Our workstation customers are moving to processors that draw up to 500 W, and many of them won't have a pump and coolant under the desk. I want a tower air cooler, fans included, for the LGA4677, sTR5 and SP6 sockets. We'd sell about 20,000 a year, and it should cost us no more than $45 to build. It has to carry 500 W all day in a 30 °C room without throttling, below 40 dB(A) at a metre, for 20,000 hours. If a fan dies, the machine may slow down but must not shut off, and the user should be able to change that fan without tools.

Room above the processor's lid is 185 mm high, 160 mm across the air stream and 130 mm along it. Memory stands on both sides, from 62 mm off centre outward and up to 35 mm above the lid. Keep clear of it. The whole thing hangs on a mainboard, so 1.5 kg at most.

What it meets: the packages measure 77.5 x 56.5 and 75.4 x 58.5 mm, long side across the air stream. The socket kits we already sell hold a cooler by four M3 screws, 48 mm apart across the air and 65 mm along it, and clamp with up to 1,300 N. One close pair of the kit's socket screws stands 45 mm to one side of centre, 23 mm either way, and is turned from above with a 6 mm driver. Fans plug into ordinary four-pin PWM headers at 12 V, and all of them together should stay under 0.5 A. Their screw holes should be on the usual 105 mm square, so that a spare also fits a case. Fan housings must be flame class V-0.

# The design

## What 500 W asks of the air

The fans have to move enough air at a speed that stays quiet. At 25 l/s the air warms by 500 / (1.2 × 1005 × 0.025) = 17 °C, which is acceptable. I therefore work to 25 l/s through the fins.

The opening is 185 × 160 mm, which suits one large fan on a face. A 160 mm ring would use the whole width and leave nothing for its fastening. I take a ring of 140.8 mm with corners that carry the 105 mm hole square. At 1,500 rpm its blade tips run at π × 0.1326 × 25 = 10.4 m/s. The fan is laid out for 39 l/s in free air and 18 Pa against a closed duct.

| Layout within 130 mm | Room for fins | Verdict |
|---|---|---|
| One stack, one fan | about 103 mm | no air if the fan dies |
| Two stacks, one fan between | about 2 × 52 mm | the same, and two sets of pipes |
| Two stacks, two fans | about 2 × 38 mm | more parts, no more fin |
| One stack, two fans | about 76 mm | chosen, with fins 62 mm deep |

The front fan pushes and the rear one pulls. They are identical, so one set of moulds serves both.

## Fins that two slow fans can blow through

The fins are 0.4 mm thick at 1.9 mm pitch, which leaves gaps of 1.5 mm. At 25 l/s the air runs at about 1.9 m/s between them. Between the lands at their corners the fins are up to 57 mm deep, so the drop is 12 × 1.85e-5 × 0.057 × 1.9 / 0.0015² = 11 Pa, before what the legs and collars add. Each fan still gives about 18 × (1 − 25/39) = 6.5 Pa there, 13 Pa together. At 1.5 mm pitch the drop would be about 22 Pa, and the flow would fall.

There are 66 fins: 8 narrow, 57 wide and a top one. Together they have about 0.9 m² of surface. In such gaps the film coefficient is about 7.5 × 0.026 / 0.003 = 65 W/m²K, so 500 W needs 500 / (65 × 0.9) = 9 °C between fin and air, before losses along the fin.

The sheets hold about 180 cm³ of metal. That is 0.5 kg in aluminium but 1.6 kg in copper, which alone breaks the mass limit. Aluminium is also the cheaper choice.

The lowest eight fins are only 112 mm wide, to clear the memory. The wide ones start 44.7 mm above the lid. All have notches at one end for the driver. Toothed front and rear edges are meant to soften the noise.

## Getting the heat up to the fins

| Pipes | Load per leg | Straight length on the base |
|---|---|---|
| Four of 8 mm, bend radius 24 | 62 W | 79 − 48 = 31 mm |
| Six of 6 mm, bend radius 18 | 42 W | 79 − 36 = 43 mm |

Six pipes win, and they feed each fin at twelve points instead of eight. That a leg carries 42 W isn't shown; the supplier has to confirm it for this bend, legs level. They lie at 6.5 mm pitch in the base. Four of them are shifted sideways by 10.5 mm, so that the legs stand at least 12.3 mm apart in the fins. Every leg stands outside the fan hub's shadow.

The copper base is 75 × 56 × 4 mm, within both packages, with 1.45 mm of copper left under the grooves. An aluminium cover closes over the pipes and takes the kit's screws. Copper there would add mass and cost where little heat flows.

The clamp bends this sandwich. Each side pulls 650 N at 32.5 mm from centre, and the lid pushes back over 56 mm: 650 × (32.5 − 14) = 12 N·m. Between its notches the cover is only 23 mm wide and 4.35 mm thick over a groove. Alone it would see about 165 MPa, close to yield. Soldered to the base, with the two about 9 mm apart, it sees 12,000 / 9 / (23 × 4.35) = 13 MPa. The solder is therefore structural. It bears 12,000 / 9 = 1,330 N of steady shear, warm, so its creep must be worked out before release.

## Soldering 66 fins to twelve legs

Paste spread on the legs first would be wiped off as the fins slide down. Each collar below the top fin is therefore a keyhole: a 6.15 mm hole with a channel 4.4 mm wide beside it. A needle enters through a 2 mm hole in the top fin and lays paste down the whole height. The solder must melt at low temperature, because the pipes are sealed with water inside.

## Fans that come off by hand

Screws would need a tool. Two wire clips hold each fan instead. Their ends hook into the fan's own holes, and the middle drops behind a ridge along the fins' side. A loop 22 mm wide, 2.6 mm off the fins, takes a fingertip's edge. The grooves run up the whole wide stack, so a fan can sit higher over tall parts. Rubber pads stand 0.7 mm proud of the frame at each corner.

## A quiet bearing that keeps its oil

Ball bearings cost more and can be heard. I use an oiled bronze bush, 12 mm long, in a tube that is closed at the bottom and capped on top. The magnet sits 1.6 mm ahead of the stator and pulls the shaft's ball end onto a thrust pad, with an estimated 1 N. The blades pull the other way with at most 18 Pa × 0.0138 m² = 0.25 N. When they blow upward, the rotor's weight adds about 0.75 N and uses up the pull: the magnet must sit further ahead. A split washer in the shaft's neck keeps the rotor in.

Three phases on six teeth under four poles leave no dead point at starting. The driver chip, not in the model yet, must cut off a locked rotor and try again.

## Pieces and processes at 20,000 coolers, 40,000 fans

| Piece | Material | Process and what it asks |
|---|---|---|
| Base | copper | sawn bar, milled; straight open grooves; contact face cut after soldering |
| Cover | aluminium 6063-T6 | extruded, sawn, milled, tapped, nickel plated; one section along the pipes |
| Fins | aluminium 1050, nickel plated so that solder wets | progressive die; low collars, flanges on straight edges |
| Clips | spring steel, 1 mm | wire former; one bend radius of 2 mm |
| Frame | PBT-GF30 V-0 | moulded, four slides at the corners; draft |
| Impeller | PPS-GF40 | moulded over the cup; blades that do not overlap |
| Rotor cup | steel DC01 | drawn, pierced, zinc plated |
| Boss | brass C260 | turned, staked |
| Shaft | stainless steel 420 | turned, hardened, ground |
| Oil cover | PBT-GF30 V-0 | moulded |
| Pads, labels, thrust pad | EPDM, PET | die-cut from sheet |
| Driver board | FR4 | parts on one side |

Bought: heat pipes, wound stators, ring magnets, bushes, lock washers and fan plugs with leads.

## Order of assembly

1. Lay the pipes in the base with paste, then put on the cover.
2. Slide on the narrow stack, the wide stack and the top fin. Lay paste down the channels, reflow and coat black, with a coat that bakes below the solder's melting point. Cut the contact face flat, which takes out the bow from soldering, and plate it.
3. Mould the impeller over the cup, stake the boss, press in the shaft, glue in the magnet, balance, and stick on the hub label.
4. Drop the thrust pad and washer into the frame's tube. Press in the bush and oil cover, then glue on the stator with its board.
5. Push the rotor in until the washer snaps. Add the motor label and the pads, and test.
6. Clip both fans on.

## Check against the brief

| Target | Verdict |
|---|---|
| 185 × 160 × 130 mm | met: 165 × 143.2 × 116.4 over pipes and clips |
| Clear of memory | met: nothing below 35 mm reaches past 56 mm; the clips' lowest point is at 40.8 mm |
| 1.5 kg | likely, not shown: fins 0.5 + pipes 0.23 + base and cover 0.18 + fans about 0.41 = 1.32 kg before solder; to be weighed |
| 500 W at 30 °C without throttling | to be tested in the closed case; the flow has little in reserve, 13 − 11 = 2 Pa, and the drop at legs and collars is still to be worked out |
| One fan dead | to be tested; at best about 20 l/s, so expect throttling at full load |
| 40 dB(A) | to be tested |
| 20,000 hours | to be tested; the bush's oil decides it |
| Fan change without tools | no screws; grip and finger force to be tested, and the loops can stand 8 mm further out if need be |
| Package sizes | met: 75 × 56 mm |
| Kit screws, 1,300 N | pattern met; strength relies on the solder and its creep, flatness under clamp to be tested |
| 6 mm driver | met as drawn, with 0.5 mm to the notch's floor; check the soldered stack's lean and the screw position on the socket's drawing |
| PWM header, under 0.5 A | met when running: 3.84 W / 12 V = 0.32 A rated; both fans starting at once to be tested |
| 105 mm holes | met |
| V-0 housings | met if the PBT grade is listed V-0 at 0.8 mm, the ring's thinnest wall |
| $45 | not costed; aluminium fins and cover, sleeve bearings and two identical fans serve it |

The motor driver's timing and setting resistors also have to be tuned on the first motor.

design.py (build123d, millimetres) builds the pieces and their assembly, and ends with product, the parts list, where each made piece names the folder of its shop programs. Its other words: bodies: what moves as one, the first standing still; joins: how the copies of a body hold; joints: a tree, each at 0 in the pose drawn; flexible: thin and springy; cables: drawn only; order: each copy with the way it comes from, and how far; show: about six seconds of the product at work; set: formed after fitting; part_of: the larger machine; yearly: how many are made in a year; spec: the ratings, loads, sizes and flows of such a product; tools: tool points with their payload.

FILE: design.py
"""Tower air cooler for workstation processors: six heat pipes, one fin stack, two 140 mm fans."""
from math import atan2, cos, radians, sin, sqrt, tan

from build123d import *


UP = (Align.CENTER, Align.CENTER, Align.MIN)

# Base and cover. The underside lies on the lid of an LGA4677 (77.5 x 56.5) or sTR5/SP6 (75.4 x 58.5) package.
BASE_W, BASE_L, BASE_T = 75, 56, 4
COVER_L, COVER_BOTTOM, COVER_TOP = 75, 3.2, 12
COVER_RELIEF, COVER_PLAY, COVER_EDGE = 6, 0.6, 0.4  # the lands between its grooves end here
NOTCH_W, NOTCH_X, NOTCH_R = 40, 21.5, 3  # room for the pipes' bends
DEEP_NOTCH_W, DEEP_NOTCH_X = 20, 11.5
KIT_THREAD = 3  # M3 for the socket's mounting kit, an accessory
KIT_HOLES = [(x, y) for x in (-24, 24) for y in (-32.5, 32.5)]

# Heat pipes
PIPE_D, PIPE_SPAN, PIPE_BEND, PIPE_Z, PIPE_TOP = 6, 79, 18, 4.5, 165
PIPE_PITCH, PIPE_SHIFT, PIPE_END, PINCH_D, BEAD_D = 6.5, 10.5, 9, 2.2, 3.2
PIPE_SEAT, COVER_SEAT, FIN_HOLE = PIPE_D + 0.1, PIPE_D + 0.3, PIPE_D + 0.15  # room for solder
PIPES = [(PIPE_SHIFT * side, PIPE_PITCH * (i - 2.5), turn)  # x, y, turned end for end
         for i, (side, turn) in enumerate([(0, 0), (-1, 0), (1, 180), (-1, 0), (1, 180), (0, 180)])]
LEGS = [(x + side * PIPE_SPAN / 2, y) for x, y, _ in PIPES for side in (-1, 1)]

# Fins
FIN_T, FIN_PITCH, NARROW_FINS, WIDE_FINS, NARROW_Z = 0.4, 1.9, 8, 57, 29.5
WIDE_Z = NARROW_Z + NARROW_FINS * FIN_PITCH
TOP_FIN_Z = WIDE_Z + WIDE_FINS * FIN_PITCH
FIN_X, FIN_Y, LAND_X = 70, 31, 57.5  # the fans bear on the lands at the corners
SIDE_X, SIDE_Y, NARROW_X, NARROW_Y = 68, 14.5, 56, 17.5  # flanged sides
RIDGE_X, GROOVE_X, GROOVE_Y, GROOVE_W, GROOVE_HOOK = 69.5, 66, 19, 2.5, 0.7  # the clips' grooves
TOOTH_Y, TOOTH_H, TOOTH_PITCH, WIDE_TEETH, NARROW_TEETH = 27, 1.5, 5.3, 10, 8
LOCK_Y, LOCK_GAP, LOCK_NOTCH = 10.5, 0.6, 1.2  # seams between the flanges; the zipper locks are left out
PILOT_D, PILOTS = 4, [(22, 18), (-22, -18)]
COLLAR_H = 0.9
PASTE_D, PASTE_R, PASTE_ANGLE = 2, 5.1, 120  # a needle lays solder paste along each leg down this channel
PASTE_W = 4.4  # the channel is wide enough for its collar to be drawn
DRIVER_X, DRIVER_Y, DRIVER_W, DRIVER_R = 45, 23, 7, 4  # notches for a driver on the close pair of sTR5/SP6 screws (90 x 46)

# Fan frame: z runs from its rear face to its intake
FAN_Z, FAN_T, RING_D, FLATS, FLAT_END, CORNER_R = 92, 25, 140.8, 136, 43.5, 3
HOLE_PITCH, HOLE_D = 105, 4.3
THROAT_R, THROAT_DRAFT, BELL_R, BELL_H = 67.1, 1, 69.6, 4
FLANGE_T, FLANGE_STEP, FLANGE_DRAFT = 2.9, 0.7, 1.5
RIB_T, RIB_PITCH, RIB_INSET, RIB_DEPTH, RIB_DRAFT = 1.2, 14, 1.5, 12, 1
PAD_T, PAD_SINK, PAD_EDGE, PAD_GAP = 1, 0.3, 64.3, 0.4
PAD_PROUD, RECESS = PAD_T - PAD_SINK, PAD_EDGE + PAD_GAP
CHAMFER_AT = (FLATS / 2 + FLAT_END) / sqrt(2)
STRUT_CENTRE, STRUT_R, STRUT_W, STRUT_H, STRUT_FROM, STRUT_SWEEP = (-83.5, 15), 104, 5.6, BELL_H, -56, 42
CHANNEL_R, CHANNEL_W, CHANNEL_H, CHANNEL_WALL = 100.8, 6, 2.6, 1.3
CHANNEL_SWEEP = 29.5  # its roof and inner wall stop short of the hub: the lead, with motor and plug on it, slips in sideways there
GAP_R, GAP_ANGLE, GAP_L = 98.5, -21.5, 12  # the lead leaves the hub by a gap in its wall, open toward the intake
TAB_T, SHUT_OFF = 1, 4
TABS = [(-37, 1.5, 4, 5), (-30.5, -2.6, 2, 5), (-44.5, -2.6, 2, 4)]  # angle along the channel, offset, width, length
LIP_FROM, LIP_TO, LIP_Y = -31, -22.6, -66.9  # a lip on the frame's edge closes the channel's end, but for a slit
HUB_D, HUB_FLOOR, HUB_WALL = 47.5, 2.4, 1.8
LABEL_D, LABEL_T, LABEL_EYE_D, LABEL_GAP = 44.6, 0.2, 5.4, 0.2

# Bearing and motor
TUBE_D, TUBE_TOP, SHOULDER_D, WELL_D, DRAFT = 11, 19.2, 12.6, 4.4, 0.05
BUSH_BORE, BUSH_D, BUSH_L, BUSH_Z, BUSH_ROOM, BUSH_MOUTH = 3, 8, 12, 5.6, 8.2, 8.44
CRUSH_RIBS, CRUSH_RIB_R, BUSH_SEAT = 6, 0.6, 7.8  # straight pointed ribs grip the bush; the drafted wall between them stays clear
WASHER_T, WASHER_BORE, WASHER_D, WASHER_SPLIT = 0.5, 2.5, 6, 0.2
POCKET_D, POCKET_H = 6.7, 0.6  # the washer floats here, and spreads over the shaft's tip
WASHER_Z, BUSH_TOP = BUSH_Z - POCKET_H, BUSH_Z + BUSH_L
THRUST_T, THRUST_D = 0.5, 4.1
OIL_COVER_D, OIL_COVER_SEAT, OIL_COVER_T, OIL_COVER_BORE = 8.96, 8.9, 0.8, 3.4  # pressed in; the room under it gives oil back to the bush
OIL_COVER_H, OIL_ROOM_D, LEAD_IN = TUBE_TOP - BUSH_TOP, 6.8, 0.3
SHAFT_Z, SHAFT_L, JOURNAL_D, SHAFT_SEAT_D, SHAFT_SEAT_L = HUB_FLOOR + THRUST_T, 21.5, 2.97, 3.02, 4.5  # s6 in the boss's H7
NECK_D, NECK_Z, NECK_L = 2.2, 1.9, 1  # 0.3 of end float; the neck ends short of the bush's bore
BOARD_D, BOARD_BORE, BOARD_T, BOARD_Z = 41, 11.4, 1, 4.4
PEG_Y, PEG_D, PEG_NOTCH_D = 21.2, 3.2, 3.6  # a peg in the hub keys the board, and with it the stator
STATOR_D, STATOR_BORE, STATOR_Z, STATOR_STACK, STATOR_H = 33.6, 11.1, 4.1, 6, 14.6
STATOR_LIP_D, STATOR_LIP_T = 7.6, 0.6  # the insulator's lip shuts the oil cover in
TEETH = 6  # three phases under four poles: the motor has no dead point
PIN_D, PIN_HOLE = 0.8, 1.1
PINS = [(8.5 * cos(radians(angle)), 8.5 * sin(radians(angle))) for angle in (180, 120, 60)]  # phases U, V, W
WIRE_D, WIRE_HOLE = 1.2, 0.8
WIRE_PADS = [(6 + 2 * i, -14) for i in range(4)]  # ground, 12 V, speed, PWM
MAGNET_D, MAGNET_BORE, MAGNET_H, MAGNET_Z = 40.3, 34.6, 11, 8.6  # ahead of the stator, so it draws the shaft onto the thrust pad
CUP_D, CUP_T, CUP_Z, CUP_R, CUP_RISE, CUP_CROWN_D, CUP_RAMP = 42, 0.8, 8.2, 2.4, 1.4, 25, 1.4
KEY_D, KEY_R, KEYS = 2.5, 16, 3  # the impeller's plastic flows into these holes

# Rotor
HUB_BOTTOM, HUB_TOP, HUB_DRAFT, HUB_EYE_D, DISC_D = 6.4, 24.2, 0.6, 27, 21
BOSS_Z, BOSS_D, BOSS_FLANGE_D, BOSS_FLANGE_T, BOSS_NECK_D = 19.8, 6, 11, 1.4, 8
BOSS_HEAD_D, BOSS_HEAD_T, BOSS_DISH_D, BOSS_DISH_FLOOR_D, BOSS_DISH_Z = 10.4, 0.6, 6.6, 5, 23.8
BLADES, BLADE_TIP_R, BLADE_EDGE, REAR_PHASE = 9, 66.3, 1, 18.5
BLADE_ROWS = [  # radius; angle and height of the leading edge, and of the trailing edge; thickness along the axis; camber
    (22, 35, 21.8, 2, 7.4, 3.4, 1.4),
    (30, 48.5, 22.2, 15.5, 7.4, 3, 1.6),
    (38, 59.5, 22.4, 28, 7.4, 2.7, 1.7),
    (46, 68.5, 22.4, 39, 7.5, 2.4, 1.7),
    (54, 76.5, 22.4, 48.5, 7.7, 2.1, 1.6),
    (62, 85, 22.3, 58.5, 8, 1.8, 1.4),
    (70, 94.5, 22.2, 70, 8.4, 1.6, 1.2)]
FAN_YS = [-FIN_Y - PAD_PROUD, FIN_Y + PAD_PROUD + FAN_T]  # rear faces; both fans blow toward +y

# Fan clip: the corners of its upper half, from the hook to the finger loop, about the fan's middle
CLIP_D, CLIP_BEND, CLIP_BITE, CLIP_HOOK_L = 1, 2, 0.2, 6
CLIP_FACE = FIN_Y + FAN_T + 2 * PAD_PROUD + CLIP_D / 2 - CLIP_BITE
CLIP_SEAT = GROOVE_Y - CLIP_D / 2
CLIP_HOOK = HOLE_PITCH / 2 - HOLE_D / 2 + CLIP_D / 2 - CLIP_BITE
CLIP_HALF = [(-52.3, CLIP_HOOK_L - CLIP_FACE, CLIP_HOOK), (-52.3, -CLIP_FACE, CLIP_HOOK), (-65.5, -CLIP_FACE, 49.3), (-66, -50, 49.3),
             (-70.8, -37, 23), (-70.4, 0.1 - CLIP_SEAT, 22), (-66.7, -CLIP_SEAT - GROOVE_HOOK, 11), (-71.1, -12, 11)]
CLIP_PATH = CLIP_HALF + [(x, y, -z) for x, y, z in reversed(CLIP_HALF)]

# Four-pin fan plugs (2510 series, 2.54 pitch, for the header Molex 47053-1000). The leads reach the mainboard; they are drawn short
PLUG_W, PLUG_L, PLUG_H, PLUG_PITCH = 10.6, 12.8, 4.8, 2.54
PLUGS = [(-5.7, 0), (5.7, 180)]  # x and turn: they lie on the cover, tucked under the fins


def polar(r, angle, z=0):
    return Vector(r * cos(radians(angle)), r * sin(radians(angle)), z)


def rounded_outline(corners):
    """A face through corners (x, y) or (x, y, radius)."""
    with BuildSketch() as outline:
        Polygon(*[c[:2] for c in corners], align=None)
        for x, y, r in (c for c in corners if len(c) == 3):
            fillet(outline.vertices().sort_by_distance((x, y, 0))[0], r)
    return outline.sketch


def make_base():
    with BuildPart() as base:
        Box(BASE_W, BASE_L, BASE_T, align=UP)
        with BuildSketch(Plane.YZ), Locations([(y, PIPE_Z) for _, y, _ in PIPES]):
            Circle(PIPE_SEAT / 2)
        extrude(amount=BASE_W, both=True, mode=Mode.SUBTRACT)
    return base.part


def cover_section():
    with BuildSketch() as section:
        with Locations((0, COVER_BOTTOM)):
            Rectangle(COVER_L, COVER_TOP - COVER_BOTTOM, align=UP[1:])
        fillet(section.vertices(), COVER_EDGE)
        Rectangle(BASE_L + COVER_PLAY, BASE_T, align=UP[1:], mode=Mode.SUBTRACT)
        Rectangle(2 * PIPES[-1][1], COVER_RELIEF, align=UP[1:], mode=Mode.SUBTRACT)
        Rectangle(2 * PIPES[-1][1] + COVER_SEAT, PIPE_Z, align=UP[1:], mode=Mode.SUBTRACT)
        with Locations([(y, PIPE_Z) for _, y, _ in PIPES]):
            Circle(COVER_SEAT / 2, mode=Mode.SUBTRACT)
    return section.sketch


def cover_notch():
    """Corners of the notch on the +x side; the other is the same, turned half round."""
    out, y0, y1 = BASE_W / 2 + 6, -PIPE_PITCH / 2 - DEEP_NOTCH_W / 2, -PIPE_PITCH / 2 + DEEP_NOTCH_W / 2
    return [(out, NOTCH_W / 2), (NOTCH_X, NOTCH_W / 2, NOTCH_R), (NOTCH_X, y1), (DEEP_NOTCH_X, y1, NOTCH_R),
            (DEEP_NOTCH_X, y0, NOTCH_R), (NOTCH_X, y0), (NOTCH_X, -NOTCH_W / 2, NOTCH_R), (out, -NOTCH_W / 2)]


def make_cover():
    with BuildPart() as cover:
        with BuildSketch(Plane.YZ):
            add(cover_section())
        extrude(amount=BASE_W / 2, both=True)
        with BuildSketch(), PolarLocations(0, 2):
            add(rounded_outline(cover_notch()))
        extrude(amount=COVER_TOP, mode=Mode.SUBTRACT)
        with Locations([(x, y, COVER_TOP) for x, y in KIT_HOLES]):
            Hole(KIT_THREAD / 2)
    return cover.part


def make_heat_pipe():
    """One end is spun shut in a dome; the other is pinched and welded after filling."""
    # a sealed tube with wick and water, drawn solid
    x, r, top = PIPE_SPAN / 2, PIPE_D / 2, PIPE_TOP - PIPE_END
    with BuildPart() as pipe:
        with BuildLine(Plane.XZ):
            FilletPolyline((-x, top), (-x, PIPE_Z), (x, PIPE_Z), (x, top), radius=PIPE_BEND)
        with BuildSketch(Plane.XY.offset(top)), Locations((-x, 0)):
            Circle(r)
        sweep()
        with BuildSketch(Plane.XZ.shift_origin((-x, 0, top))):
            with BuildLine():
                Spline((r, 0), (r - 0.1, PIPE_END / 2), (r - 0.9, PIPE_END - 0.8), (0, PIPE_END), tangents=[(0, 1), (-1, 0)])
                Polyline((0, PIPE_END), (0, 0), (r, 0))
            make_face()
        revolve(axis=Axis((-x, 0, 0), (0, 0, 1)))
        with Locations((x, 0, top)):
            Cone(r, PINCH_D / 2, PIPE_END / 2, align=UP)
            Cylinder(PINCH_D / 2, PIPE_END - BEAD_D / 2, align=UP)
        with Locations((x, 0, PIPE_TOP - BEAD_D / 2)):
            Sphere(BEAD_D / 2)
    return pipe.part


def fin_outline(side, teeth):
    """A fin's corners all round, from those of one quarter's side and the number of its teeth; the +x end has the driver's notches."""
    quarter = side + [(i * TOOTH_PITCH / 2, TOOTH_Y + TOOTH_H * (i % 2)) for i in range(2 * teeth, -1, -1)]
    outer, inner, floor = DRIVER_X + DRIVER_W / 2, DRIVER_X - DRIVER_W / 2, DRIVER_Y - DRIVER_W / 2
    notched = [c for c in quarter if c[0] > outer] + [(outer, floor, DRIVER_R), (inner, floor, DRIVER_R)] + [c for c in quarter if c[0] < inner]
    half = notched + [(-x, *rest) for x, *rest in reversed(quarter[:-1])]
    return list(dict.fromkeys(half + [(x, -y, *r) for x, y, *r in reversed(half)]))


def fin_flanges(x, y):
    """Four flanges on each side, each from one point to another."""
    spans = [(LOCK_GAP / 2, LOCK_Y - LOCK_GAP / 2), (LOCK_Y + LOCK_GAP / 2, y)]
    return [((sx * x, sy * a), (sx * x, sy * b)) for sx in (-1, 1) for sy in (-1, 1) for a, b in spans]


WIDE_SIDE = [(SIDE_X, SIDE_Y), (GROOVE_X, GROOVE_Y - GROOVE_W), (GROOVE_X, GROOVE_Y + GROOVE_HOOK, 0.5), (RIDGE_X, GROOVE_Y, 0.5),
             (FIN_X, FIN_Y, 1), (LAND_X, FIN_Y)]
WIDE_OUTLINE, WIDE_FLANGES = fin_outline(WIDE_SIDE, WIDE_TEETH), fin_flanges(SIDE_X, SIDE_Y)
NARROW_OUTLINE, NARROW_FLANGES = fin_outline([(NARROW_X, NARROW_Y)], NARROW_TEETH), fin_flanges(NARROW_X, NARROW_Y)
LOCK_NOTCHES = [(SIDE_X - LOCK_NOTCH, 0), (SIDE_X, LOCK_NOTCH), (SIDE_X, LOCK_Y - LOCK_NOTCH), (SIDE_X - LOCK_NOTCH, LOCK_Y), (SIDE_X, LOCK_Y + LOCK_NOTCH)]
TOP_OUTLINE = fin_outline(LOCK_NOTCHES + WIDE_SIDE, WIDE_TEETH)
PASTE_AT = polar(PASTE_R, PASTE_ANGLE)


def keyhole(wall=0):
    """A leg's hole with the channel for solder paste; with a wall, the outside of its collar."""
    length = PASTE_R + (PASTE_D - PASTE_W) / 2
    with BuildSketch() as hole:
        Circle(FIN_HOLE / 2 + wall)
        with Locations(polar(length / 2, PASTE_ANGLE)):
            SlotCenterToCenter(length, PASTE_W + 2 * wall, rotation=PASTE_ANGLE)
    return hole.sketch


def fin_plate(outline, leg_hole):
    with BuildSketch() as plate:
        add(rounded_outline(outline))
        with Locations(LEGS):
            add(leg_hole, mode=Mode.SUBTRACT)
        with Locations(PILOTS):
            Circle(PILOT_D / 2, mode=Mode.SUBTRACT)
    return plate.sketch


def fin_stack(outline, flanges, count):
    """Zipped fins: flanges and collars of each reach the next."""
    # a collar thins as it is drawn; here it keeps the sheet's thickness
    with BuildPart() as fin:
        extrude(fin_plate(outline, keyhole()), FIN_T, dir=(0, 0, 1))
        with BuildSketch():
            with Locations(LEGS):
                add(keyhole(FIN_T) - keyhole())
            for (x, a), (_, b) in flanges:
                with Locations((x - FIN_T / 2 * x / abs(x), (a + b) / 2)):
                    Rectangle(FIN_T, abs(b - a))
        extrude(amount=FIN_PITCH)
    first, *others = [Pos(Z=i * FIN_PITCH) * fin.solid() for i in range(count)]
    return first.fuse(*others, glue=True)


def make_narrow_fins():
    return fin_stack(NARROW_OUTLINE, NARROW_FLANGES, NARROW_FINS)


def make_wide_fins():
    return fin_stack(WIDE_OUTLINE, WIDE_FLANGES, WIDE_FINS)


def make_top_fin():
    with BuildSketch() as holes:  # the needle's hole stands clear of the collar
        Circle(FIN_HOLE / 2)
        with Locations(PASTE_AT):
            Circle(PASTE_D / 2)
    with BuildPart() as fin:
        extrude(fin_plate(TOP_OUTLINE, holes.sketch), FIN_T, dir=(0, 0, 1))
        with BuildSketch(), Locations(LEGS):
            Circle((FIN_HOLE + FIN_T) / 2)
            Circle(FIN_HOLE / 2, mode=Mode.SUBTRACT)
        extrude(amount=FIN_T + COLLAR_H)
    return fin.part


def make_clip():
    with BuildPart() as clip:
        with BuildLine() as path:
            FilletPolyline(*CLIP_PATH, radius=CLIP_BEND)
        with BuildSketch(Plane(CLIP_PATH[0], z_dir=(0, 1, 0))):
            Circle(CLIP_D / 2)
        sweep(path=path.line)
    return clip.part


def fan_outline():
    a, b = FLATS / 2, FLAT_END
    return rounded_outline([(x, y, CORNER_R) for x, y in [(a, -b), (a, b), (b, a), (-b, a), (-a, b), (-a, -b), (-b, -a), (b, -a)]])


def corner_pocket():
    """The room between the flanges at one corner, which a slide leaves along +x, with two ribs and a step behind each pad."""
    near, far, slope = FLATS / 2 - 13, CHAMFER_AT + 1, tan(radians(FLANGE_DRAFT))

    def flange(x):
        return FLANGE_T + (far - x) * slope

    with BuildPart() as pocket:
        with BuildSketch(Plane.XZ):
            Polygon((near, flange(near)), (far, FLANGE_T), (far, FAN_T - FLANGE_T), (near, FAN_T - flange(near)), align=None)
        extrude(amount=FLAT_END, both=True)
        for z in (0, FAN_T):
            for x in (near, CHAMFER_AT - RIB_INSET):
                with BuildSketch(Plane.YZ.offset(x)), Locations((0, z)):
                    Rectangle(2 * (RECESS * sqrt(2) - x), 2 * (flange(x) + FLANGE_STEP))
            loft(mode=Mode.SUBTRACT)
        with BuildSketch(Plane.YZ.offset(CHAMFER_AT - RIB_INSET)), GridLocations(RIB_PITCH, 0, 2, 1):
            Rectangle(RIB_T, 3 * FAN_T)
        extrude(amount=-RIB_DEPTH, taper=-RIB_DRAFT, mode=Mode.SUBTRACT)
    return pocket.part


def frame_shell():
    """The ring with its two flanges; the throat is narrowest at the struts' tops, where the mould parts."""
    throat_top = THROAT_R + (FAN_T - 2 * BELL_H) * tan(radians(THROAT_DRAFT))
    with BuildPart() as shell:
        extrude(fan_outline(), FAN_T, dir=(0, 0, 1))
        with PolarLocations(0, 4, 45):
            add(corner_pocket(), mode=Mode.SUBTRACT)
        Cylinder(RING_D / 2, FAN_T, align=UP)
        with BuildSketch(Plane.XZ):
            Polygon((0, 0), (BELL_R, 0), (THROAT_R, BELL_H), (throat_top, FAN_T - BELL_H), (BELL_R, FAN_T), (0, FAN_T), align=None)
        revolve(axis=Axis.Z, mode=Mode.SUBTRACT)
    return shell.part


def strut_bar(inner, outer, height, lean, start=STRUT_FROM, sweep_angle=STRUT_SWEEP):
    """A curved bar along the lower strut, between two radii at its top; its rear face is narrower by lean a side."""
    with BuildPart() as bar:
        with BuildSketch(Plane.XZ):
            Polygon((inner + lean, 0), (outer - lean, 0), (outer, height), (inner, height), align=None)
        revolve(axis=Axis.Z, revolution_arc=sweep_angle)
    return Pos(STRUT_CENTRE) * Rot(Z=start) * bar.part


def tab_places():
    """Place, width and length of each tab that keeps the lead in its channel."""
    return [(Pos(STRUT_CENTRE) * Rot(Z=angle) * Pos(CHANNEL_R + offset, 0), w, l) for angle, offset, w, l in TABS]


def lip_bar(bottom, top, margin=0):
    """A bar from the lip outward, along the way of that corner's slide."""
    with BuildPart() as bar:
        with BuildSketch(Plane.XY.offset(bottom)):
            ends = [Vector(LIP_TO + 2 * margin, LIP_Y + margin), Vector(LIP_FROM, LIP_Y + margin)]
            Polygon(*ends, *[end + polar(FLATS, 225) for end in reversed(ends)], align=None)
        extrude(amount=top - bottom)
    return bar.part


def lip_window():
    return lip_bar(TAB_T, BELL_H, 0.05)

def frame_hollows():
    """What the intake side's steel forms below the struts' tops: the board's room, the lead's gap, and a window over each tab."""
    with BuildPart() as hollows:
        with BuildSketch(Plane.XY.offset(HUB_FLOOR)):
            Circle(HUB_D / 2 - HUB_WALL - 0.3)
        extrude(amount=BOARD_Z + BOARD_T - HUB_FLOOR, taper=-SHUT_OFF)
        with BuildSketch(Plane.XY.offset(HUB_FLOOR)), Locations(Pos(STRUT_CENTRE) * Rot(Z=GAP_ANGLE) * Pos(GAP_R, 0)):
            Rectangle(CHANNEL_W, GAP_L)
        extrude(amount=BOARD_Z + BOARD_T - HUB_FLOOR, taper=-SHUT_OFF)
        with Locations((0, PEG_Y, HUB_FLOOR)):
            Cone(PEG_D / 2, PEG_D / 2 - 2 * DRAFT, BOARD_Z + BOARD_T - HUB_FLOOR, align=UP, mode=Mode.SUBTRACT)
        for place, w, l in tab_places():
            with BuildSketch(Plane.XY.offset(TAB_T)), Locations(place):
                Rectangle(w + 0.2, l + 0.2)
            extrude(amount=BOARD_Z + BOARD_T - TAB_T, taper=-SHUT_OFF)
    return hollows.part


def make_frame():
    outer = STRUT_R + STRUT_W / 2
    with BuildPart() as spider:
        with PolarLocations(0, 4):
            add(strut_bar(outer - STRUT_W, outer, STRUT_H, 0.4))
        add(strut_bar(CHANNEL_R - CHANNEL_W / 2 - CHANNEL_WALL - 0.2, STRUT_R, STRUT_H, 0.2, sweep_angle=CHANNEL_SWEEP))
        Cylinder(BELL_R + 0.1, STRUT_H, align=UP, mode=Mode.INTERSECT)
    with BuildPart() as channel:
        add(strut_bar(CHANNEL_R - CHANNEL_W / 2 + 0.2, CHANNEL_R + CHANNEL_W / 2 - 0.2, CHANNEL_H, -0.2, STRUT_FROM - 3, STRUT_SWEEP + 3))
        for place, w, l in tab_places():
            with Locations(place):
                Box(w, l, TAB_T, align=UP, mode=Mode.SUBTRACT)
        add(lip_bar(0, TAB_T), mode=Mode.SUBTRACT)
    with BuildPart() as frame:
        add(frame_shell())
        with Locations((0, 0, 0), (0, 0, FAN_T)):  # recesses of the pads
            Box(2 * RECESS, 2 * RECESS, 2 * PAD_SINK, mode=Mode.SUBTRACT)
        with GridLocations(HOLE_PITCH, HOLE_PITCH, 2, 2):
            Cylinder(HOLE_D / 2, FAN_T, align=UP, mode=Mode.SUBTRACT)
        add(spider.part)
        add(channel.part, mode=Mode.SUBTRACT)
        add(lip_window(), mode=Mode.SUBTRACT)
        with BuildSketch(Plane.XZ):  # hub
            Polygon((0, 0), (HUB_D / 2 - 0.1, 0), (HUB_D / 2, STRUT_H), (HUB_D / 2 - 0.1, BOARD_Z + BOARD_T), (0, BOARD_Z + BOARD_T), align=None)
        revolve(axis=Axis.Z)
        add(frame_hollows(), mode=Mode.SUBTRACT)
        with BuildSketch():  # recess of the label
            Circle(LABEL_D / 2 + LABEL_GAP)
            Circle(LABEL_EYE_D / 2 - LABEL_GAP, mode=Mode.SUBTRACT)
        extrude(amount=LABEL_T, mode=Mode.SUBTRACT)
        with BuildSketch(Plane.XZ):  # bearing tube
            Polygon((WELL_D / 2, HUB_FLOOR), (SHOULDER_D / 2, HUB_FLOOR), (SHOULDER_D / 2 - DRAFT, BOARD_Z), (TUBE_D / 2, BOARD_Z),
                    (TUBE_D / 2 - 3 * DRAFT, TUBE_TOP), (OIL_COVER_SEAT / 2, TUBE_TOP), (OIL_COVER_SEAT / 2, BUSH_TOP),
                    (BUSH_MOUTH / 2, BUSH_TOP), (BUSH_ROOM / 2, BUSH_Z), (POCKET_D / 2, BUSH_Z), (POCKET_D / 2, WASHER_Z),
                    (WELL_D / 2 + DRAFT, WASHER_Z), align=None)
        revolve(axis=Axis.Z)
        with BuildSketch(Plane.XY.offset(BUSH_Z)), PolarLocations(BUSH_SEAT / 2 + CRUSH_RIB_R, CRUSH_RIBS):
            RegularPolygon(CRUSH_RIB_R, 4)
        extrude(amount=BUSH_L)
        with BuildSketch(Plane.XY.offset(BOARD_Z)), PolarLocations(STATOR_BORE / 2 - CRUSH_RIB_R, CRUSH_RIBS, 180 / CRUSH_RIBS):  # these centre the stator
            RegularPolygon(CRUSH_RIB_R, 4)
        extrude(amount=BOARD_T + STATOR_Z + STATOR_STACK)
    return frame.part


def make_pad():
    with BuildPart() as pad:
        with BuildSketch() as outline:
            Rectangle(PAD_EDGE, PAD_EDGE, align=Align.MIN)
            add(fan_outline(), mode=Mode.INTERSECT)
            Circle(BELL_R + PAD_GAP, mode=Mode.SUBTRACT)
            fillet(outline.vertices(), PAD_T / 2)
            with Locations((HOLE_PITCH / 2, HOLE_PITCH / 2)):
                Circle(HOLE_D / 2, mode=Mode.SUBTRACT)
        extrude(amount=PAD_T)
    return pad.part


def blade_line(row):
    """Five points of a blade's middle line, from the leading to the trailing edge."""
    r, lead, lead_z, trail, trail_z, _, camber = row
    a, b = polar(r, lead, lead_z), polar(r, trail, trail_z)
    return [a + (b - a) * t + Vector(0, 0, 4 * camber * t * (1 - t)) for t in (0, 0.25, 0.5, 0.75, 1)]


def blade_section(row):
    halves = [Vector(0, 0, (BLADE_EDGE + (row[5] - BLADE_EDGE) * f) / 2) for f in (0, 0.85, 1, 0.7, 0)]
    front, back = ([p + h * side for p, h in zip(blade_line(row), halves)] for side in (1, -1))
    return Face(Wire([Edge.make_spline(front), Edge.make_line(front[-1], back[-1]), Edge.make_spline(back[::-1]), Edge.make_line(back[0], front[0])]))


def blade_shadow():
    """The room behind one blade, up to its middle line: the rear half of the mould forms it."""
    sections = []
    for row in BLADE_ROWS:
        line = blade_line(row)
        ahead = Vector(line[0].X - line[-1].X, line[0].Y - line[-1].Y).normalized()
        line[0], line[-1] = line[0] + ahead * 0.1, line[-1] - ahead * 0.1
        lean = tan(radians(SHUT_OFF + row[0] / 15))  # more toward the tip, where the edge sweeps
        feet = [Vector(p.X, p.Y, HUB_BOTTOM - 1) + ahead * side * (p.Z - HUB_BOTTOM + 1) * lean for p, side in ((line[-1], -1), (line[0], 1))]
        sections.append(Wire([Edge.make_spline(line), *Wire.make_polygon([line[-1], *feet, line[0]], close=False).edges()]))
    return Solid.make_loft(sections)


def cup_section(offset):
    """The cup's outside (offset 0) or inside (offset CUP_T), from its rim to its axis."""
    r, low, high = CUP_D / 2 - offset, HUB_TOP - CUP_RISE - offset, HUB_TOP - offset
    crown = CUP_CROWN_D / 2 - offset * tan(atan2(CUP_RISE, CUP_RAMP) / 2)
    return rounded_outline([(0, CUP_Z), (r, CUP_Z), (r, low, CUP_R + CUP_T - offset), (crown + CUP_RAMP, low, CUP_T + offset),
                            (crown, high, 2 * CUP_T - offset), (0, high)])


def make_cup():
    with BuildPart() as cup:
        with BuildSketch(Plane.XZ):
            add(cup_section(0))
            add(cup_section(CUP_T), mode=Mode.SUBTRACT)
        revolve(axis=Axis.Z)
        Cylinder(BOSS_NECK_D / 2, FAN_T, align=UP, mode=Mode.SUBTRACT)
        with PolarLocations(KEY_R, KEYS):
            Cylinder(KEY_D / 2, FAN_T, align=UP, mode=Mode.SUBTRACT)
    return cup.part


def make_impeller():
    r, height = HUB_D / 2, HUB_TOP - HUB_BOTTOM
    taper = height * tan(radians(HUB_DRAFT))
    with BuildPart() as blade:
        loft([blade_section(row) for row in BLADE_ROWS])
        Cylinder(BLADE_TIP_R, FAN_T, align=UP, mode=Mode.INTERSECT)
        Cylinder(r - 1, FAN_T, align=UP, mode=Mode.SUBTRACT)
    with BuildPart() as rear_draft:  # behind each blade the hub tapers the other way
        add(blade_shadow())
        with Locations((0, 0, HUB_BOTTOM - 2)):
            Cone(r - taper - 0.05, r - 0.02, height + 2, align=UP, mode=Mode.SUBTRACT)
    with BuildPart() as impeller:
        with BuildSketch(Plane.XZ):
            add(rounded_outline([(CUP_D / 2 + 0.1, HUB_BOTTOM), (r + taper, HUB_BOTTOM), (r, HUB_TOP, 0.8),
                                 (HUB_EYE_D / 2, HUB_TOP), (HUB_EYE_D / 2, CUP_Z), (CUP_D / 2 + 0.1, CUP_Z)]))
            add(cup_section(0), mode=Mode.SUBTRACT)
        revolve(axis=Axis.Z)
        with Locations((0, 0, HUB_TOP - CUP_RISE - CUP_T)), PolarLocations(KEY_R, KEYS):
            Cylinder(KEY_D / 2, CUP_T, align=UP)
        with PolarLocations(0, BLADES):
            add(rear_draft.part, mode=Mode.SUBTRACT)
            add(blade.part)
    return impeller.part


def boss_body():
    """The boss's section below the cup's top face, from the neck round to the floor of its dish."""
    seat = HUB_TOP - CUP_T
    return [(BOSS_DISH_FLOOR_D / 2, BOSS_DISH_Z), (BUSH_BORE / 2, BOSS_DISH_Z), (BUSH_BORE / 2, BOSS_Z), (BOSS_D / 2, BOSS_Z), (BOSS_D / 2, seat - BOSS_FLANGE_T),
            (BOSS_FLANGE_D / 2, seat - BOSS_FLANGE_T), (BOSS_FLANGE_D / 2, seat), (BOSS_NECK_D / 2, seat)]


def make_boss():
    top = HUB_TOP + BOSS_HEAD_T
    with BuildPart() as boss:
        with BuildSketch(Plane.XZ):
            add(rounded_outline([*boss_body(), (BOSS_NECK_D / 2, HUB_TOP), (BOSS_HEAD_D / 2, HUB_TOP), (BOSS_HEAD_D / 2, top, 0.4), (BOSS_DISH_D / 2, top, 0.5)]))
        revolve(axis=Axis.Z)
        with Locations((0, 0, top)), PolarLocations(BOSS_HEAD_D / 2, 6):  # marks of the staking punch
            Box(1.4, 1.4, 0.5, mode=Mode.SUBTRACT)
    return boss.part


def make_shaft():
    j, s, seat = JOURNAL_D / 2, SHAFT_SEAT_D / 2, SHAFT_L - SHAFT_SEAT_L
    with BuildPart() as shaft:
        with BuildSketch(Plane.XZ):
            with BuildLine():
                CenterArc((0, j), j, -90, 90)  # the ball end pivots on the thrust pad
                Polyline((j, j), (j, NECK_Z), (NECK_D / 2, NECK_Z), (NECK_D / 2, NECK_Z + NECK_L), (j, NECK_Z + NECK_L),
                         (j, seat), (s, seat), (s, SHAFT_L - LEAD_IN), (s - LEAD_IN, SHAFT_L), (0, SHAFT_L), (0, 0))
            make_face()
        revolve(axis=Axis.Z)
    return shaft.part


def ring(outside, bore, height):
    with BuildPart() as part:
        Cylinder(outside / 2, height, align=UP)
        if bore:
            Hole(bore / 2)
    return part.part


def make_hub_label():
    return ring(LABEL_D, DISC_D, LABEL_T)


def make_motor_label():
    return ring(LABEL_D, LABEL_EYE_D, LABEL_T)


def make_thrust_pad():
    return ring(THRUST_D, 0, THRUST_T)


def make_oil_cover():
    with BuildPart() as cover:
        add(ring(OIL_COVER_D, OIL_COVER_BORE, OIL_COVER_H))
        chamfer(cover.faces().sort_by(Axis.Z)[0].outer_wire().edges(), LEAD_IN)
        Cylinder(OIL_ROOM_D / 2, OIL_COVER_H - OIL_COVER_T, align=UP, mode=Mode.SUBTRACT)
    return cover.part


def make_magnet():
    return ring(MAGNET_D, MAGNET_BORE, MAGNET_H)


def make_bush():
    with BuildPart() as bush:
        add(ring(BUSH_D, BUSH_BORE, BUSH_L))
        chamfer(bush.edges().filter_by(GeomType.CIRCLE), 0.3)
    return bush.part


def make_lock_washer():
    with BuildPart() as washer:
        add(ring(WASHER_D, WASHER_BORE, WASHER_T))
        with Locations((WASHER_D / 2, 0)):
            Box(WASHER_D, WASHER_SPLIT, WASHER_T, align=UP, mode=Mode.SUBTRACT)
    return washer.part


def make_stator():
    with BuildPart() as stator:
        with BuildSketch(Plane.XY.offset(STATOR_Z)):  # pole shoes on their arms
            Circle(STATOR_D / 2)
            Circle(STATOR_D / 2 - 2, mode=Mode.SUBTRACT)
            with PolarLocations(STATOR_D / 2, TEETH):
                Rectangle(6, 2.5, mode=Mode.SUBTRACT)
            with PolarLocations(10, TEETH, 180 / TEETH):
                Rectangle(11, 3)
        extrude(amount=STATOR_STACK)
        with Locations((0, 0, STATOR_Z + STATOR_STACK / 2)), PolarLocations(10.7, TEETH, 180 / TEETH):  # coils
            Box(6, 6.5, STATOR_STACK + 3)
        Cylinder(7.2, STATOR_H, align=UP)  # insulator
        with Locations(PINS):
            Cylinder(1.5, STATOR_Z, align=UP)
            Cylinder(PIN_D / 2, 2 * (BOARD_T + 0.8))
        Cylinder(STATOR_BORE / 2, STATOR_H - STATOR_LIP_T, align=UP, mode=Mode.SUBTRACT)
        Hole(STATOR_LIP_D / 2)
    return stator.part


def make_board():
    with BuildPart() as board:
        add(ring(BOARD_D, BOARD_BORE, BOARD_T))
        with Locations(PINS):
            Hole(PIN_HOLE / 2)
        with Locations(WIRE_PADS):
            Hole(WIRE_HOLE / 2)
        with Locations((0, PEG_Y)):
            Hole(PEG_NOTCH_D / 2)
    return board.part


def make_plug():
    with BuildPart() as plug:
        Box(PLUG_W, PLUG_L, PLUG_H, align=UP)
        with Locations([(x * PLUG_PITCH, 2, PLUG_H) for x in (-0.9, 1.9)]):  # guide ribs: they take the header's tab, at pins 1 to 3; pin 1 is at +x
            Box(0.8, PLUG_L - 4, 1, align=UP)
        with Locations((0, PLUG_L / 2, PLUG_H / 2)), GridLocations(PLUG_PITCH, 0, 4, 1):
            Box(1, 12, 1, mode=Mode.SUBTRACT)
    return plug.part


FANS = [Location((0, y, FAN_Z), (90, 0, 0)) for y in FAN_YS]
ROTORS = [FANS[0], FANS[1] * Rot(Z=REAR_PHASE)]

if __name__ == "__main__":
    pipe, clip, frame, pad, impeller = make_heat_pipe(), make_clip(), make_frame(), make_pad(), make_impeller()
    cup, boss, shaft, magnet, hub_label = make_cup(), make_boss(), make_shaft(), make_magnet(), make_hub_label()
    thrust_pad, lock_washer, bush, oil_cover = make_thrust_pad(), make_lock_washer(), make_bush(), make_oil_cover()
    board, stator, motor_label, plug = make_board(), make_stator(), make_motor_label(), make_plug()
    assembly = Compound(children=[
        Location() * make_base(),  # Base-1
        Location() * make_cover(),  # Base cover-1
        *[Location((x, y, 0), (0, 0, turn)) * pipe for x, y, turn in PIPES],  # Heat pipe
        Location((0, 0, NARROW_Z)) * make_narrow_fins(),  # Narrow fin stack-1
        Location((0, 0, WIDE_Z)) * make_wide_fins(),  # Wide fin stack-1
        Location((0, 0, TOP_FIN_Z)) * make_top_fin(),  # Top fin-1
        *[Location((0, 0, FAN_Z), (x, y, 0)) * clip for x in (0, 180) for y in (0, 180)],  # Fan clip
        *[fan * frame for fan in FANS],  # Fan frame
        *[fan * Location((0, 0, z), (0, 0, turn)) * pad for fan in FANS for z in (-PAD_PROUD, FAN_T - PAD_SINK) for turn in range(0, 360, 90)],  # Corner pad
        *[fan * motor_label for fan in FANS],  # Motor label
        *[fan * Pos(Z=HUB_FLOOR) * thrust_pad for fan in FANS],  # Thrust pad
        *[fan * Pos(Z=WASHER_Z) * lock_washer for fan in FANS],  # Lock washer
        *[fan * Pos(Z=BUSH_Z) * bush for fan in FANS],  # Sleeve bearing
        *[fan * Pos(Z=BUSH_TOP) * oil_cover for fan in FANS],  # Oil cover
        *[fan * Pos(Z=BOARD_Z) * board for fan in FANS],  # Driver board
        *[fan * Pos(Z=BOARD_Z + BOARD_T) * stator for fan in FANS],  # Stator
        *[rotor * impeller for rotor in ROTORS],  # Impeller
        *[rotor * cup for rotor in ROTORS],  # Rotor cup
        *[rotor * boss for rotor in ROTORS],  # Boss
        *[rotor * Pos(Z=SHAFT_Z) * shaft for rotor in ROTORS],  # Shaft
        *[rotor * Pos(Z=MAGNET_Z) * magnet for rotor in ROTORS],  # Ring magnet
        *[rotor * Pos(Z=HUB_TOP) * hub_label for rotor in ROTORS],  # Hub label
        *[Location((x, 0, COVER_TOP), (0, 0, turn)) * plug for x, turn in PLUGS],  # Fan plug
    ])


def on_fan(n, point):
    """A point of fan n (1 or 2), in the product's frame."""
    return [point.X, FAN_YS[n - 1] - point.Z, FAN_Z + point.Y]


def wire(n, i):
    """Wire i of fan n: from its pad, over the hub's floor, along the strut's channel, under the fins to its plug."""
    offset, z = (i - 1.5) * (WIRE_D + 0.05), (TAB_T + CHANNEL_H) / 2
    x, way = PLUGS[n - 1][0], 1 if n == 1 else -1
    points = [(on_fan(n, Vector(*WIRE_PADS[i], BOARD_Z)), [0, 1, 0])]
    for r, angle, height in [(GAP_R, GAP_ANGLE, HUB_FLOOR + WIRE_D / 2), *[(CHANNEL_R, angle, z) for angle in (-27, -37, -46, -55)]]:
        points.append((on_fan(n, Vector(STRUT_CENTRE) + polar(r + offset, angle, height)), [sin(radians(angle)), 0, -cos(radians(angle))]))
    points += [([-28 + offset, FAN_YS[n - 1] - z + 6 * way, 19], [0.3, way, -0.2]),
               ([x + way * (1.5 - i) * PLUG_PITCH, -way * PLUG_L / 2, COVER_TOP + PLUG_H / 2], [0, way, 0])]
    return {"d": WIRE_D, "finish": "black rubber", "through": [["sink", at, way] for at, way in points]}


def copies(name, first, last):
    return [f"{name}-{i}" for i in range(first, last + 1)]


def rotor(n):
    return [f"{name}-{n}" for name in ("Impeller", "Rotor cup", "Boss", "Shaft", "Ring magnet", "Hub label")]


def fan_joins(n):
    pairs = [("Impeller", "Rotor cup", "overmould"), ("Boss", "Rotor cup", "stake"), ("Shaft", "Boss", "press"), ("Ring magnet", "Rotor cup", "glue"),
             ("Hub label", "Impeller", "glue"), ("Sleeve bearing", "Fan frame", "press"), ("Oil cover", "Fan frame", "press"),
             ("Stator", "Fan frame", "glue"), ("Driver board", "Stator", "solder"), ("Motor label", "Fan frame", "glue")]
    return ([[f"{a}-{n}", f"{b}-{n}", how] for a, b, how in pairs]
            + [[pad, f"Fan frame-{n}", "glue"] for pad in copies("Corner pad", 8 * n - 7, 8 * n)]
            # a clip hooks into two holes of the frame and presses on its pads
            + [[clip, held, how] for clip in copies("Fan clip", 2 * n - 1, 2 * n) for held, how in ((f"Fan frame-{n}", "clamp"), ("Wide fin stack-1", "snap"))]
            + [[f"Fan plug-{n}", "Base cover-1", "rests"]])  # in use it sits on the mainboard's header


def put(names, way=None, travel=30):
    return {"put": names, "from": way, "travel": travel} if way else {"put": names}


def clip_step(number, side, way):
    """A clip is hooked into the fan, then swung about its hooks until it drops into the groove."""
    swing = {"at": [side * HOLE_PITCH / 2, way * (CLIP_FACE - CLIP_HOOK_L / 2), FAN_Z], "axis": [0, 0, side * way], "angle": 20}
    return {**put([f"Fan clip-{number}"], [0, way, 0], 50), "turn": swing}


def fan_steps(n):
    front, rear, way = [0, -1, 0], [0, 1, 0], -1 if n == 1 else 1
    one = lambda name, way=None: put([f"{name}-{n}"], way)
    # the impeller is moulded onto the cup, not slid on, and the rotor is balanced with putty inside the hub's rim
    return [{"group": f"rotor {n}", "steps": [one("Rotor cup"), one("Impeller", front), one("Boss", rear), one("Shaft", rear),
                                              one("Ring magnet", rear), one("Hub label", front)]},
            {"group": f"motor {n}", "steps": [one("Driver board"), one("Stator", front)]},
            {"group": f"fan {n}", "steps": [
                one("Fan frame"), one("Thrust pad", front), one("Lock washer", front), one("Sleeve bearing", front), one("Oil cover", front),
                put([f"@motor {n}"], front), put([f"@rotor {n}"], front), one("Motor label", rear),
                put(copies("Corner pad", 8 * n - 7, 8 * n - 4), rear), put(copies("Corner pad", 8 * n - 3, 8 * n), front)]},
            put([f"@fan {n}"], [0, way, 0], 40),
            *[clip_step(2 * n - k, side, way) for k, side in ((1, -1), (0, 1))]]


ABOVE = [0, 0, 1]
SINK_BLACK = "#28282a nickel"  # nickel under the solder; the whole sink is then electrocoated black, and its contact face is cut and plated last
PIPE_COPIES = copies("Heat pipe", 1, len(PIPES))
SOLDERED = ["Base-1", "Base cover-1", "Narrow fin stack-1", "Wide fin stack-1", "Top fin-1"]

product = {
    "name": "Tower air CPU cooler, 500 W, with two 140 mm fans",
    "yearly": 20000,
    "part_of": "workstation computer",

    "pieces": {
        "Base": {"folder": "base", "material": "copper", "finish": SINK_BLACK},
        "Base cover": {"folder": "base_cover", "material": "aluminium 6063-T6", "finish": SINK_BLACK},
        "Heat pipe": {"bought": "heat pipe 6 x 385, U-bent, sintered wick", "material": "copper", "finish": SINK_BLACK, "grams": 38},
        "Narrow fin stack": {"folder": "narrow_fins", "material": "aluminium 1050-H14", "finish": SINK_BLACK},
        "Wide fin stack": {"folder": "wide_fins", "material": "aluminium 1050-H14", "finish": SINK_BLACK},
        "Top fin": {"folder": "top_fin", "material": "aluminium 1050-H14", "finish": SINK_BLACK},
        "Fan clip": {"folder": "fan_clip", "material": "spring steel", "finish": "blackened steel", "flexible": True},
        "Fan frame": {"folder": "fan_frame", "material": "PBT-GF30 V0", "finish": "#303032 plastic"},
        "Corner pad": {"folder": "corner_pad", "material": "rubber EPDM", "finish": "#38383a rubber"},
        "Motor label": {"folder": "motor_label", "material": "PET", "finish": "black plastic"},
        "Thrust pad": {"folder": "thrust_pad", "material": "PET", "finish": "white plastic"},
        "Lock washer": {"bought": "split lock washer 2.5 x 6 x 0.5, acetal", "material": "acetal (POM)", "finish": "white plastic", "grams": 0.02, "flexible": True},
        "Sleeve bearing": {"bought": "sintered bronze bush 3 x 8 x 12", "material": "sintered bronze, oil-soaked", "finish": "bronze", "grams": 3.4},
        "Oil cover": {"folder": "oil_cover", "material": "PBT-GF30 V0", "finish": "black plastic"},
        "Driver board": {"folder": "driver_board", "material": "FR4", "finish": "black"},
        "Stator": {"bought": "wound fan motor stator 33.6 x 6, three phases on six teeth, 12 V 1.92 W, 1500 rpm, for 83.4 CFM 18 Pa", "material": "silicon steel and copper", "finish": "copper", "grams": 26},
        "Impeller": {"folder": "impeller", "material": "PPS-GF40", "finish": "#626264 plastic"},
        "Rotor cup": {"folder": "rotor_cup", "material": "steel DC01", "finish": "zinc steel"},
        "Boss": {"folder": "boss", "material": "brass C260", "finish": "brass", "set": True},
        "Shaft": {"folder": "shaft", "material": "stainless steel 420", "finish": "stainless steel"},
        "Ring magnet": {"bought": "bonded ferrite ring magnet 40.3 x 34.6 x 11, four poles", "material": "bonded ferrite", "finish": "dark grey plastic", "grams": 13},
        "Hub label": {"folder": "hub_label", "material": "PET", "finish": "black plastic"},
        "Fan plug": {"bought": "fan plug, 2510 series, 4 pins at 2.54, with crimped contacts", "material": "PA6 V0", "finish": "black plastic", "grams": 1},
    },
    # a fan clips on at any height along the grooves, to clear memory modules; it is fixed at the usual one
    "bodies": {"sink": ["Base-1"], "front rotor": rotor(1), "rear rotor": rotor(2)},
    "joins": [*[[pipe, other, "solder"] for pipe in PIPE_COPIES for other in SOLDERED], ["Base cover-1", "Base-1", "solder"], *fan_joins(1), *fan_joins(2)],
    "joints": [{"name": f"{name} fan", "type": "hinge", "on": "sink", "moves": f"{name} rotor", "at": [0, y - BUSH_Z - BUSH_L / 2, FAN_Z], "axis": [0, -1, 0]}
               for name, y in zip(("front", "rear"), FAN_YS)],
    "cables": [wire(n, i) for n in (1, 2) for i in range(4)],
    "order": [put(["Base-1"]), put(PIPE_COPIES, ABOVE), *[put([name], ABOVE, PIPE_TOP) for name in SOLDERED[1:]],
              *fan_steps(1), *fan_steps(2), put(copies("Fan plug", 1, 2), [0, 1, 0], 80)],
    "show": [{"move": {"front fan": 2160, "rear fan": 2160}, "seconds": 6, "steady": True}],
    "spec": {"size": [143.2, 116.4, 165],  # over the clips; 115 deep over the fans
             "volts": 12, "watts": 3.84, "rpm": 1500,
             "grams": 1300,  # estimated
             "mates": [["Base-1", "LGA4677 or sTR5/SP6 processor lid"], ["Fan plug-1", "four-pin PWM fan header"], ["Fan frame-1", "holes 105"]],
             "loads": [{"on": "Base cover-1", "newtons": 1300, "way": [0, 0, -1]}],  # the socket kit's clamp
             "air": {"in": [0, -1, 0], "watts": 500, "rise": 17},
             "swap": {"pull": ABOVE, "grip": "Wide fin stack-1", "tools": True}},  # fans off first, then the socket kit's four screws
}
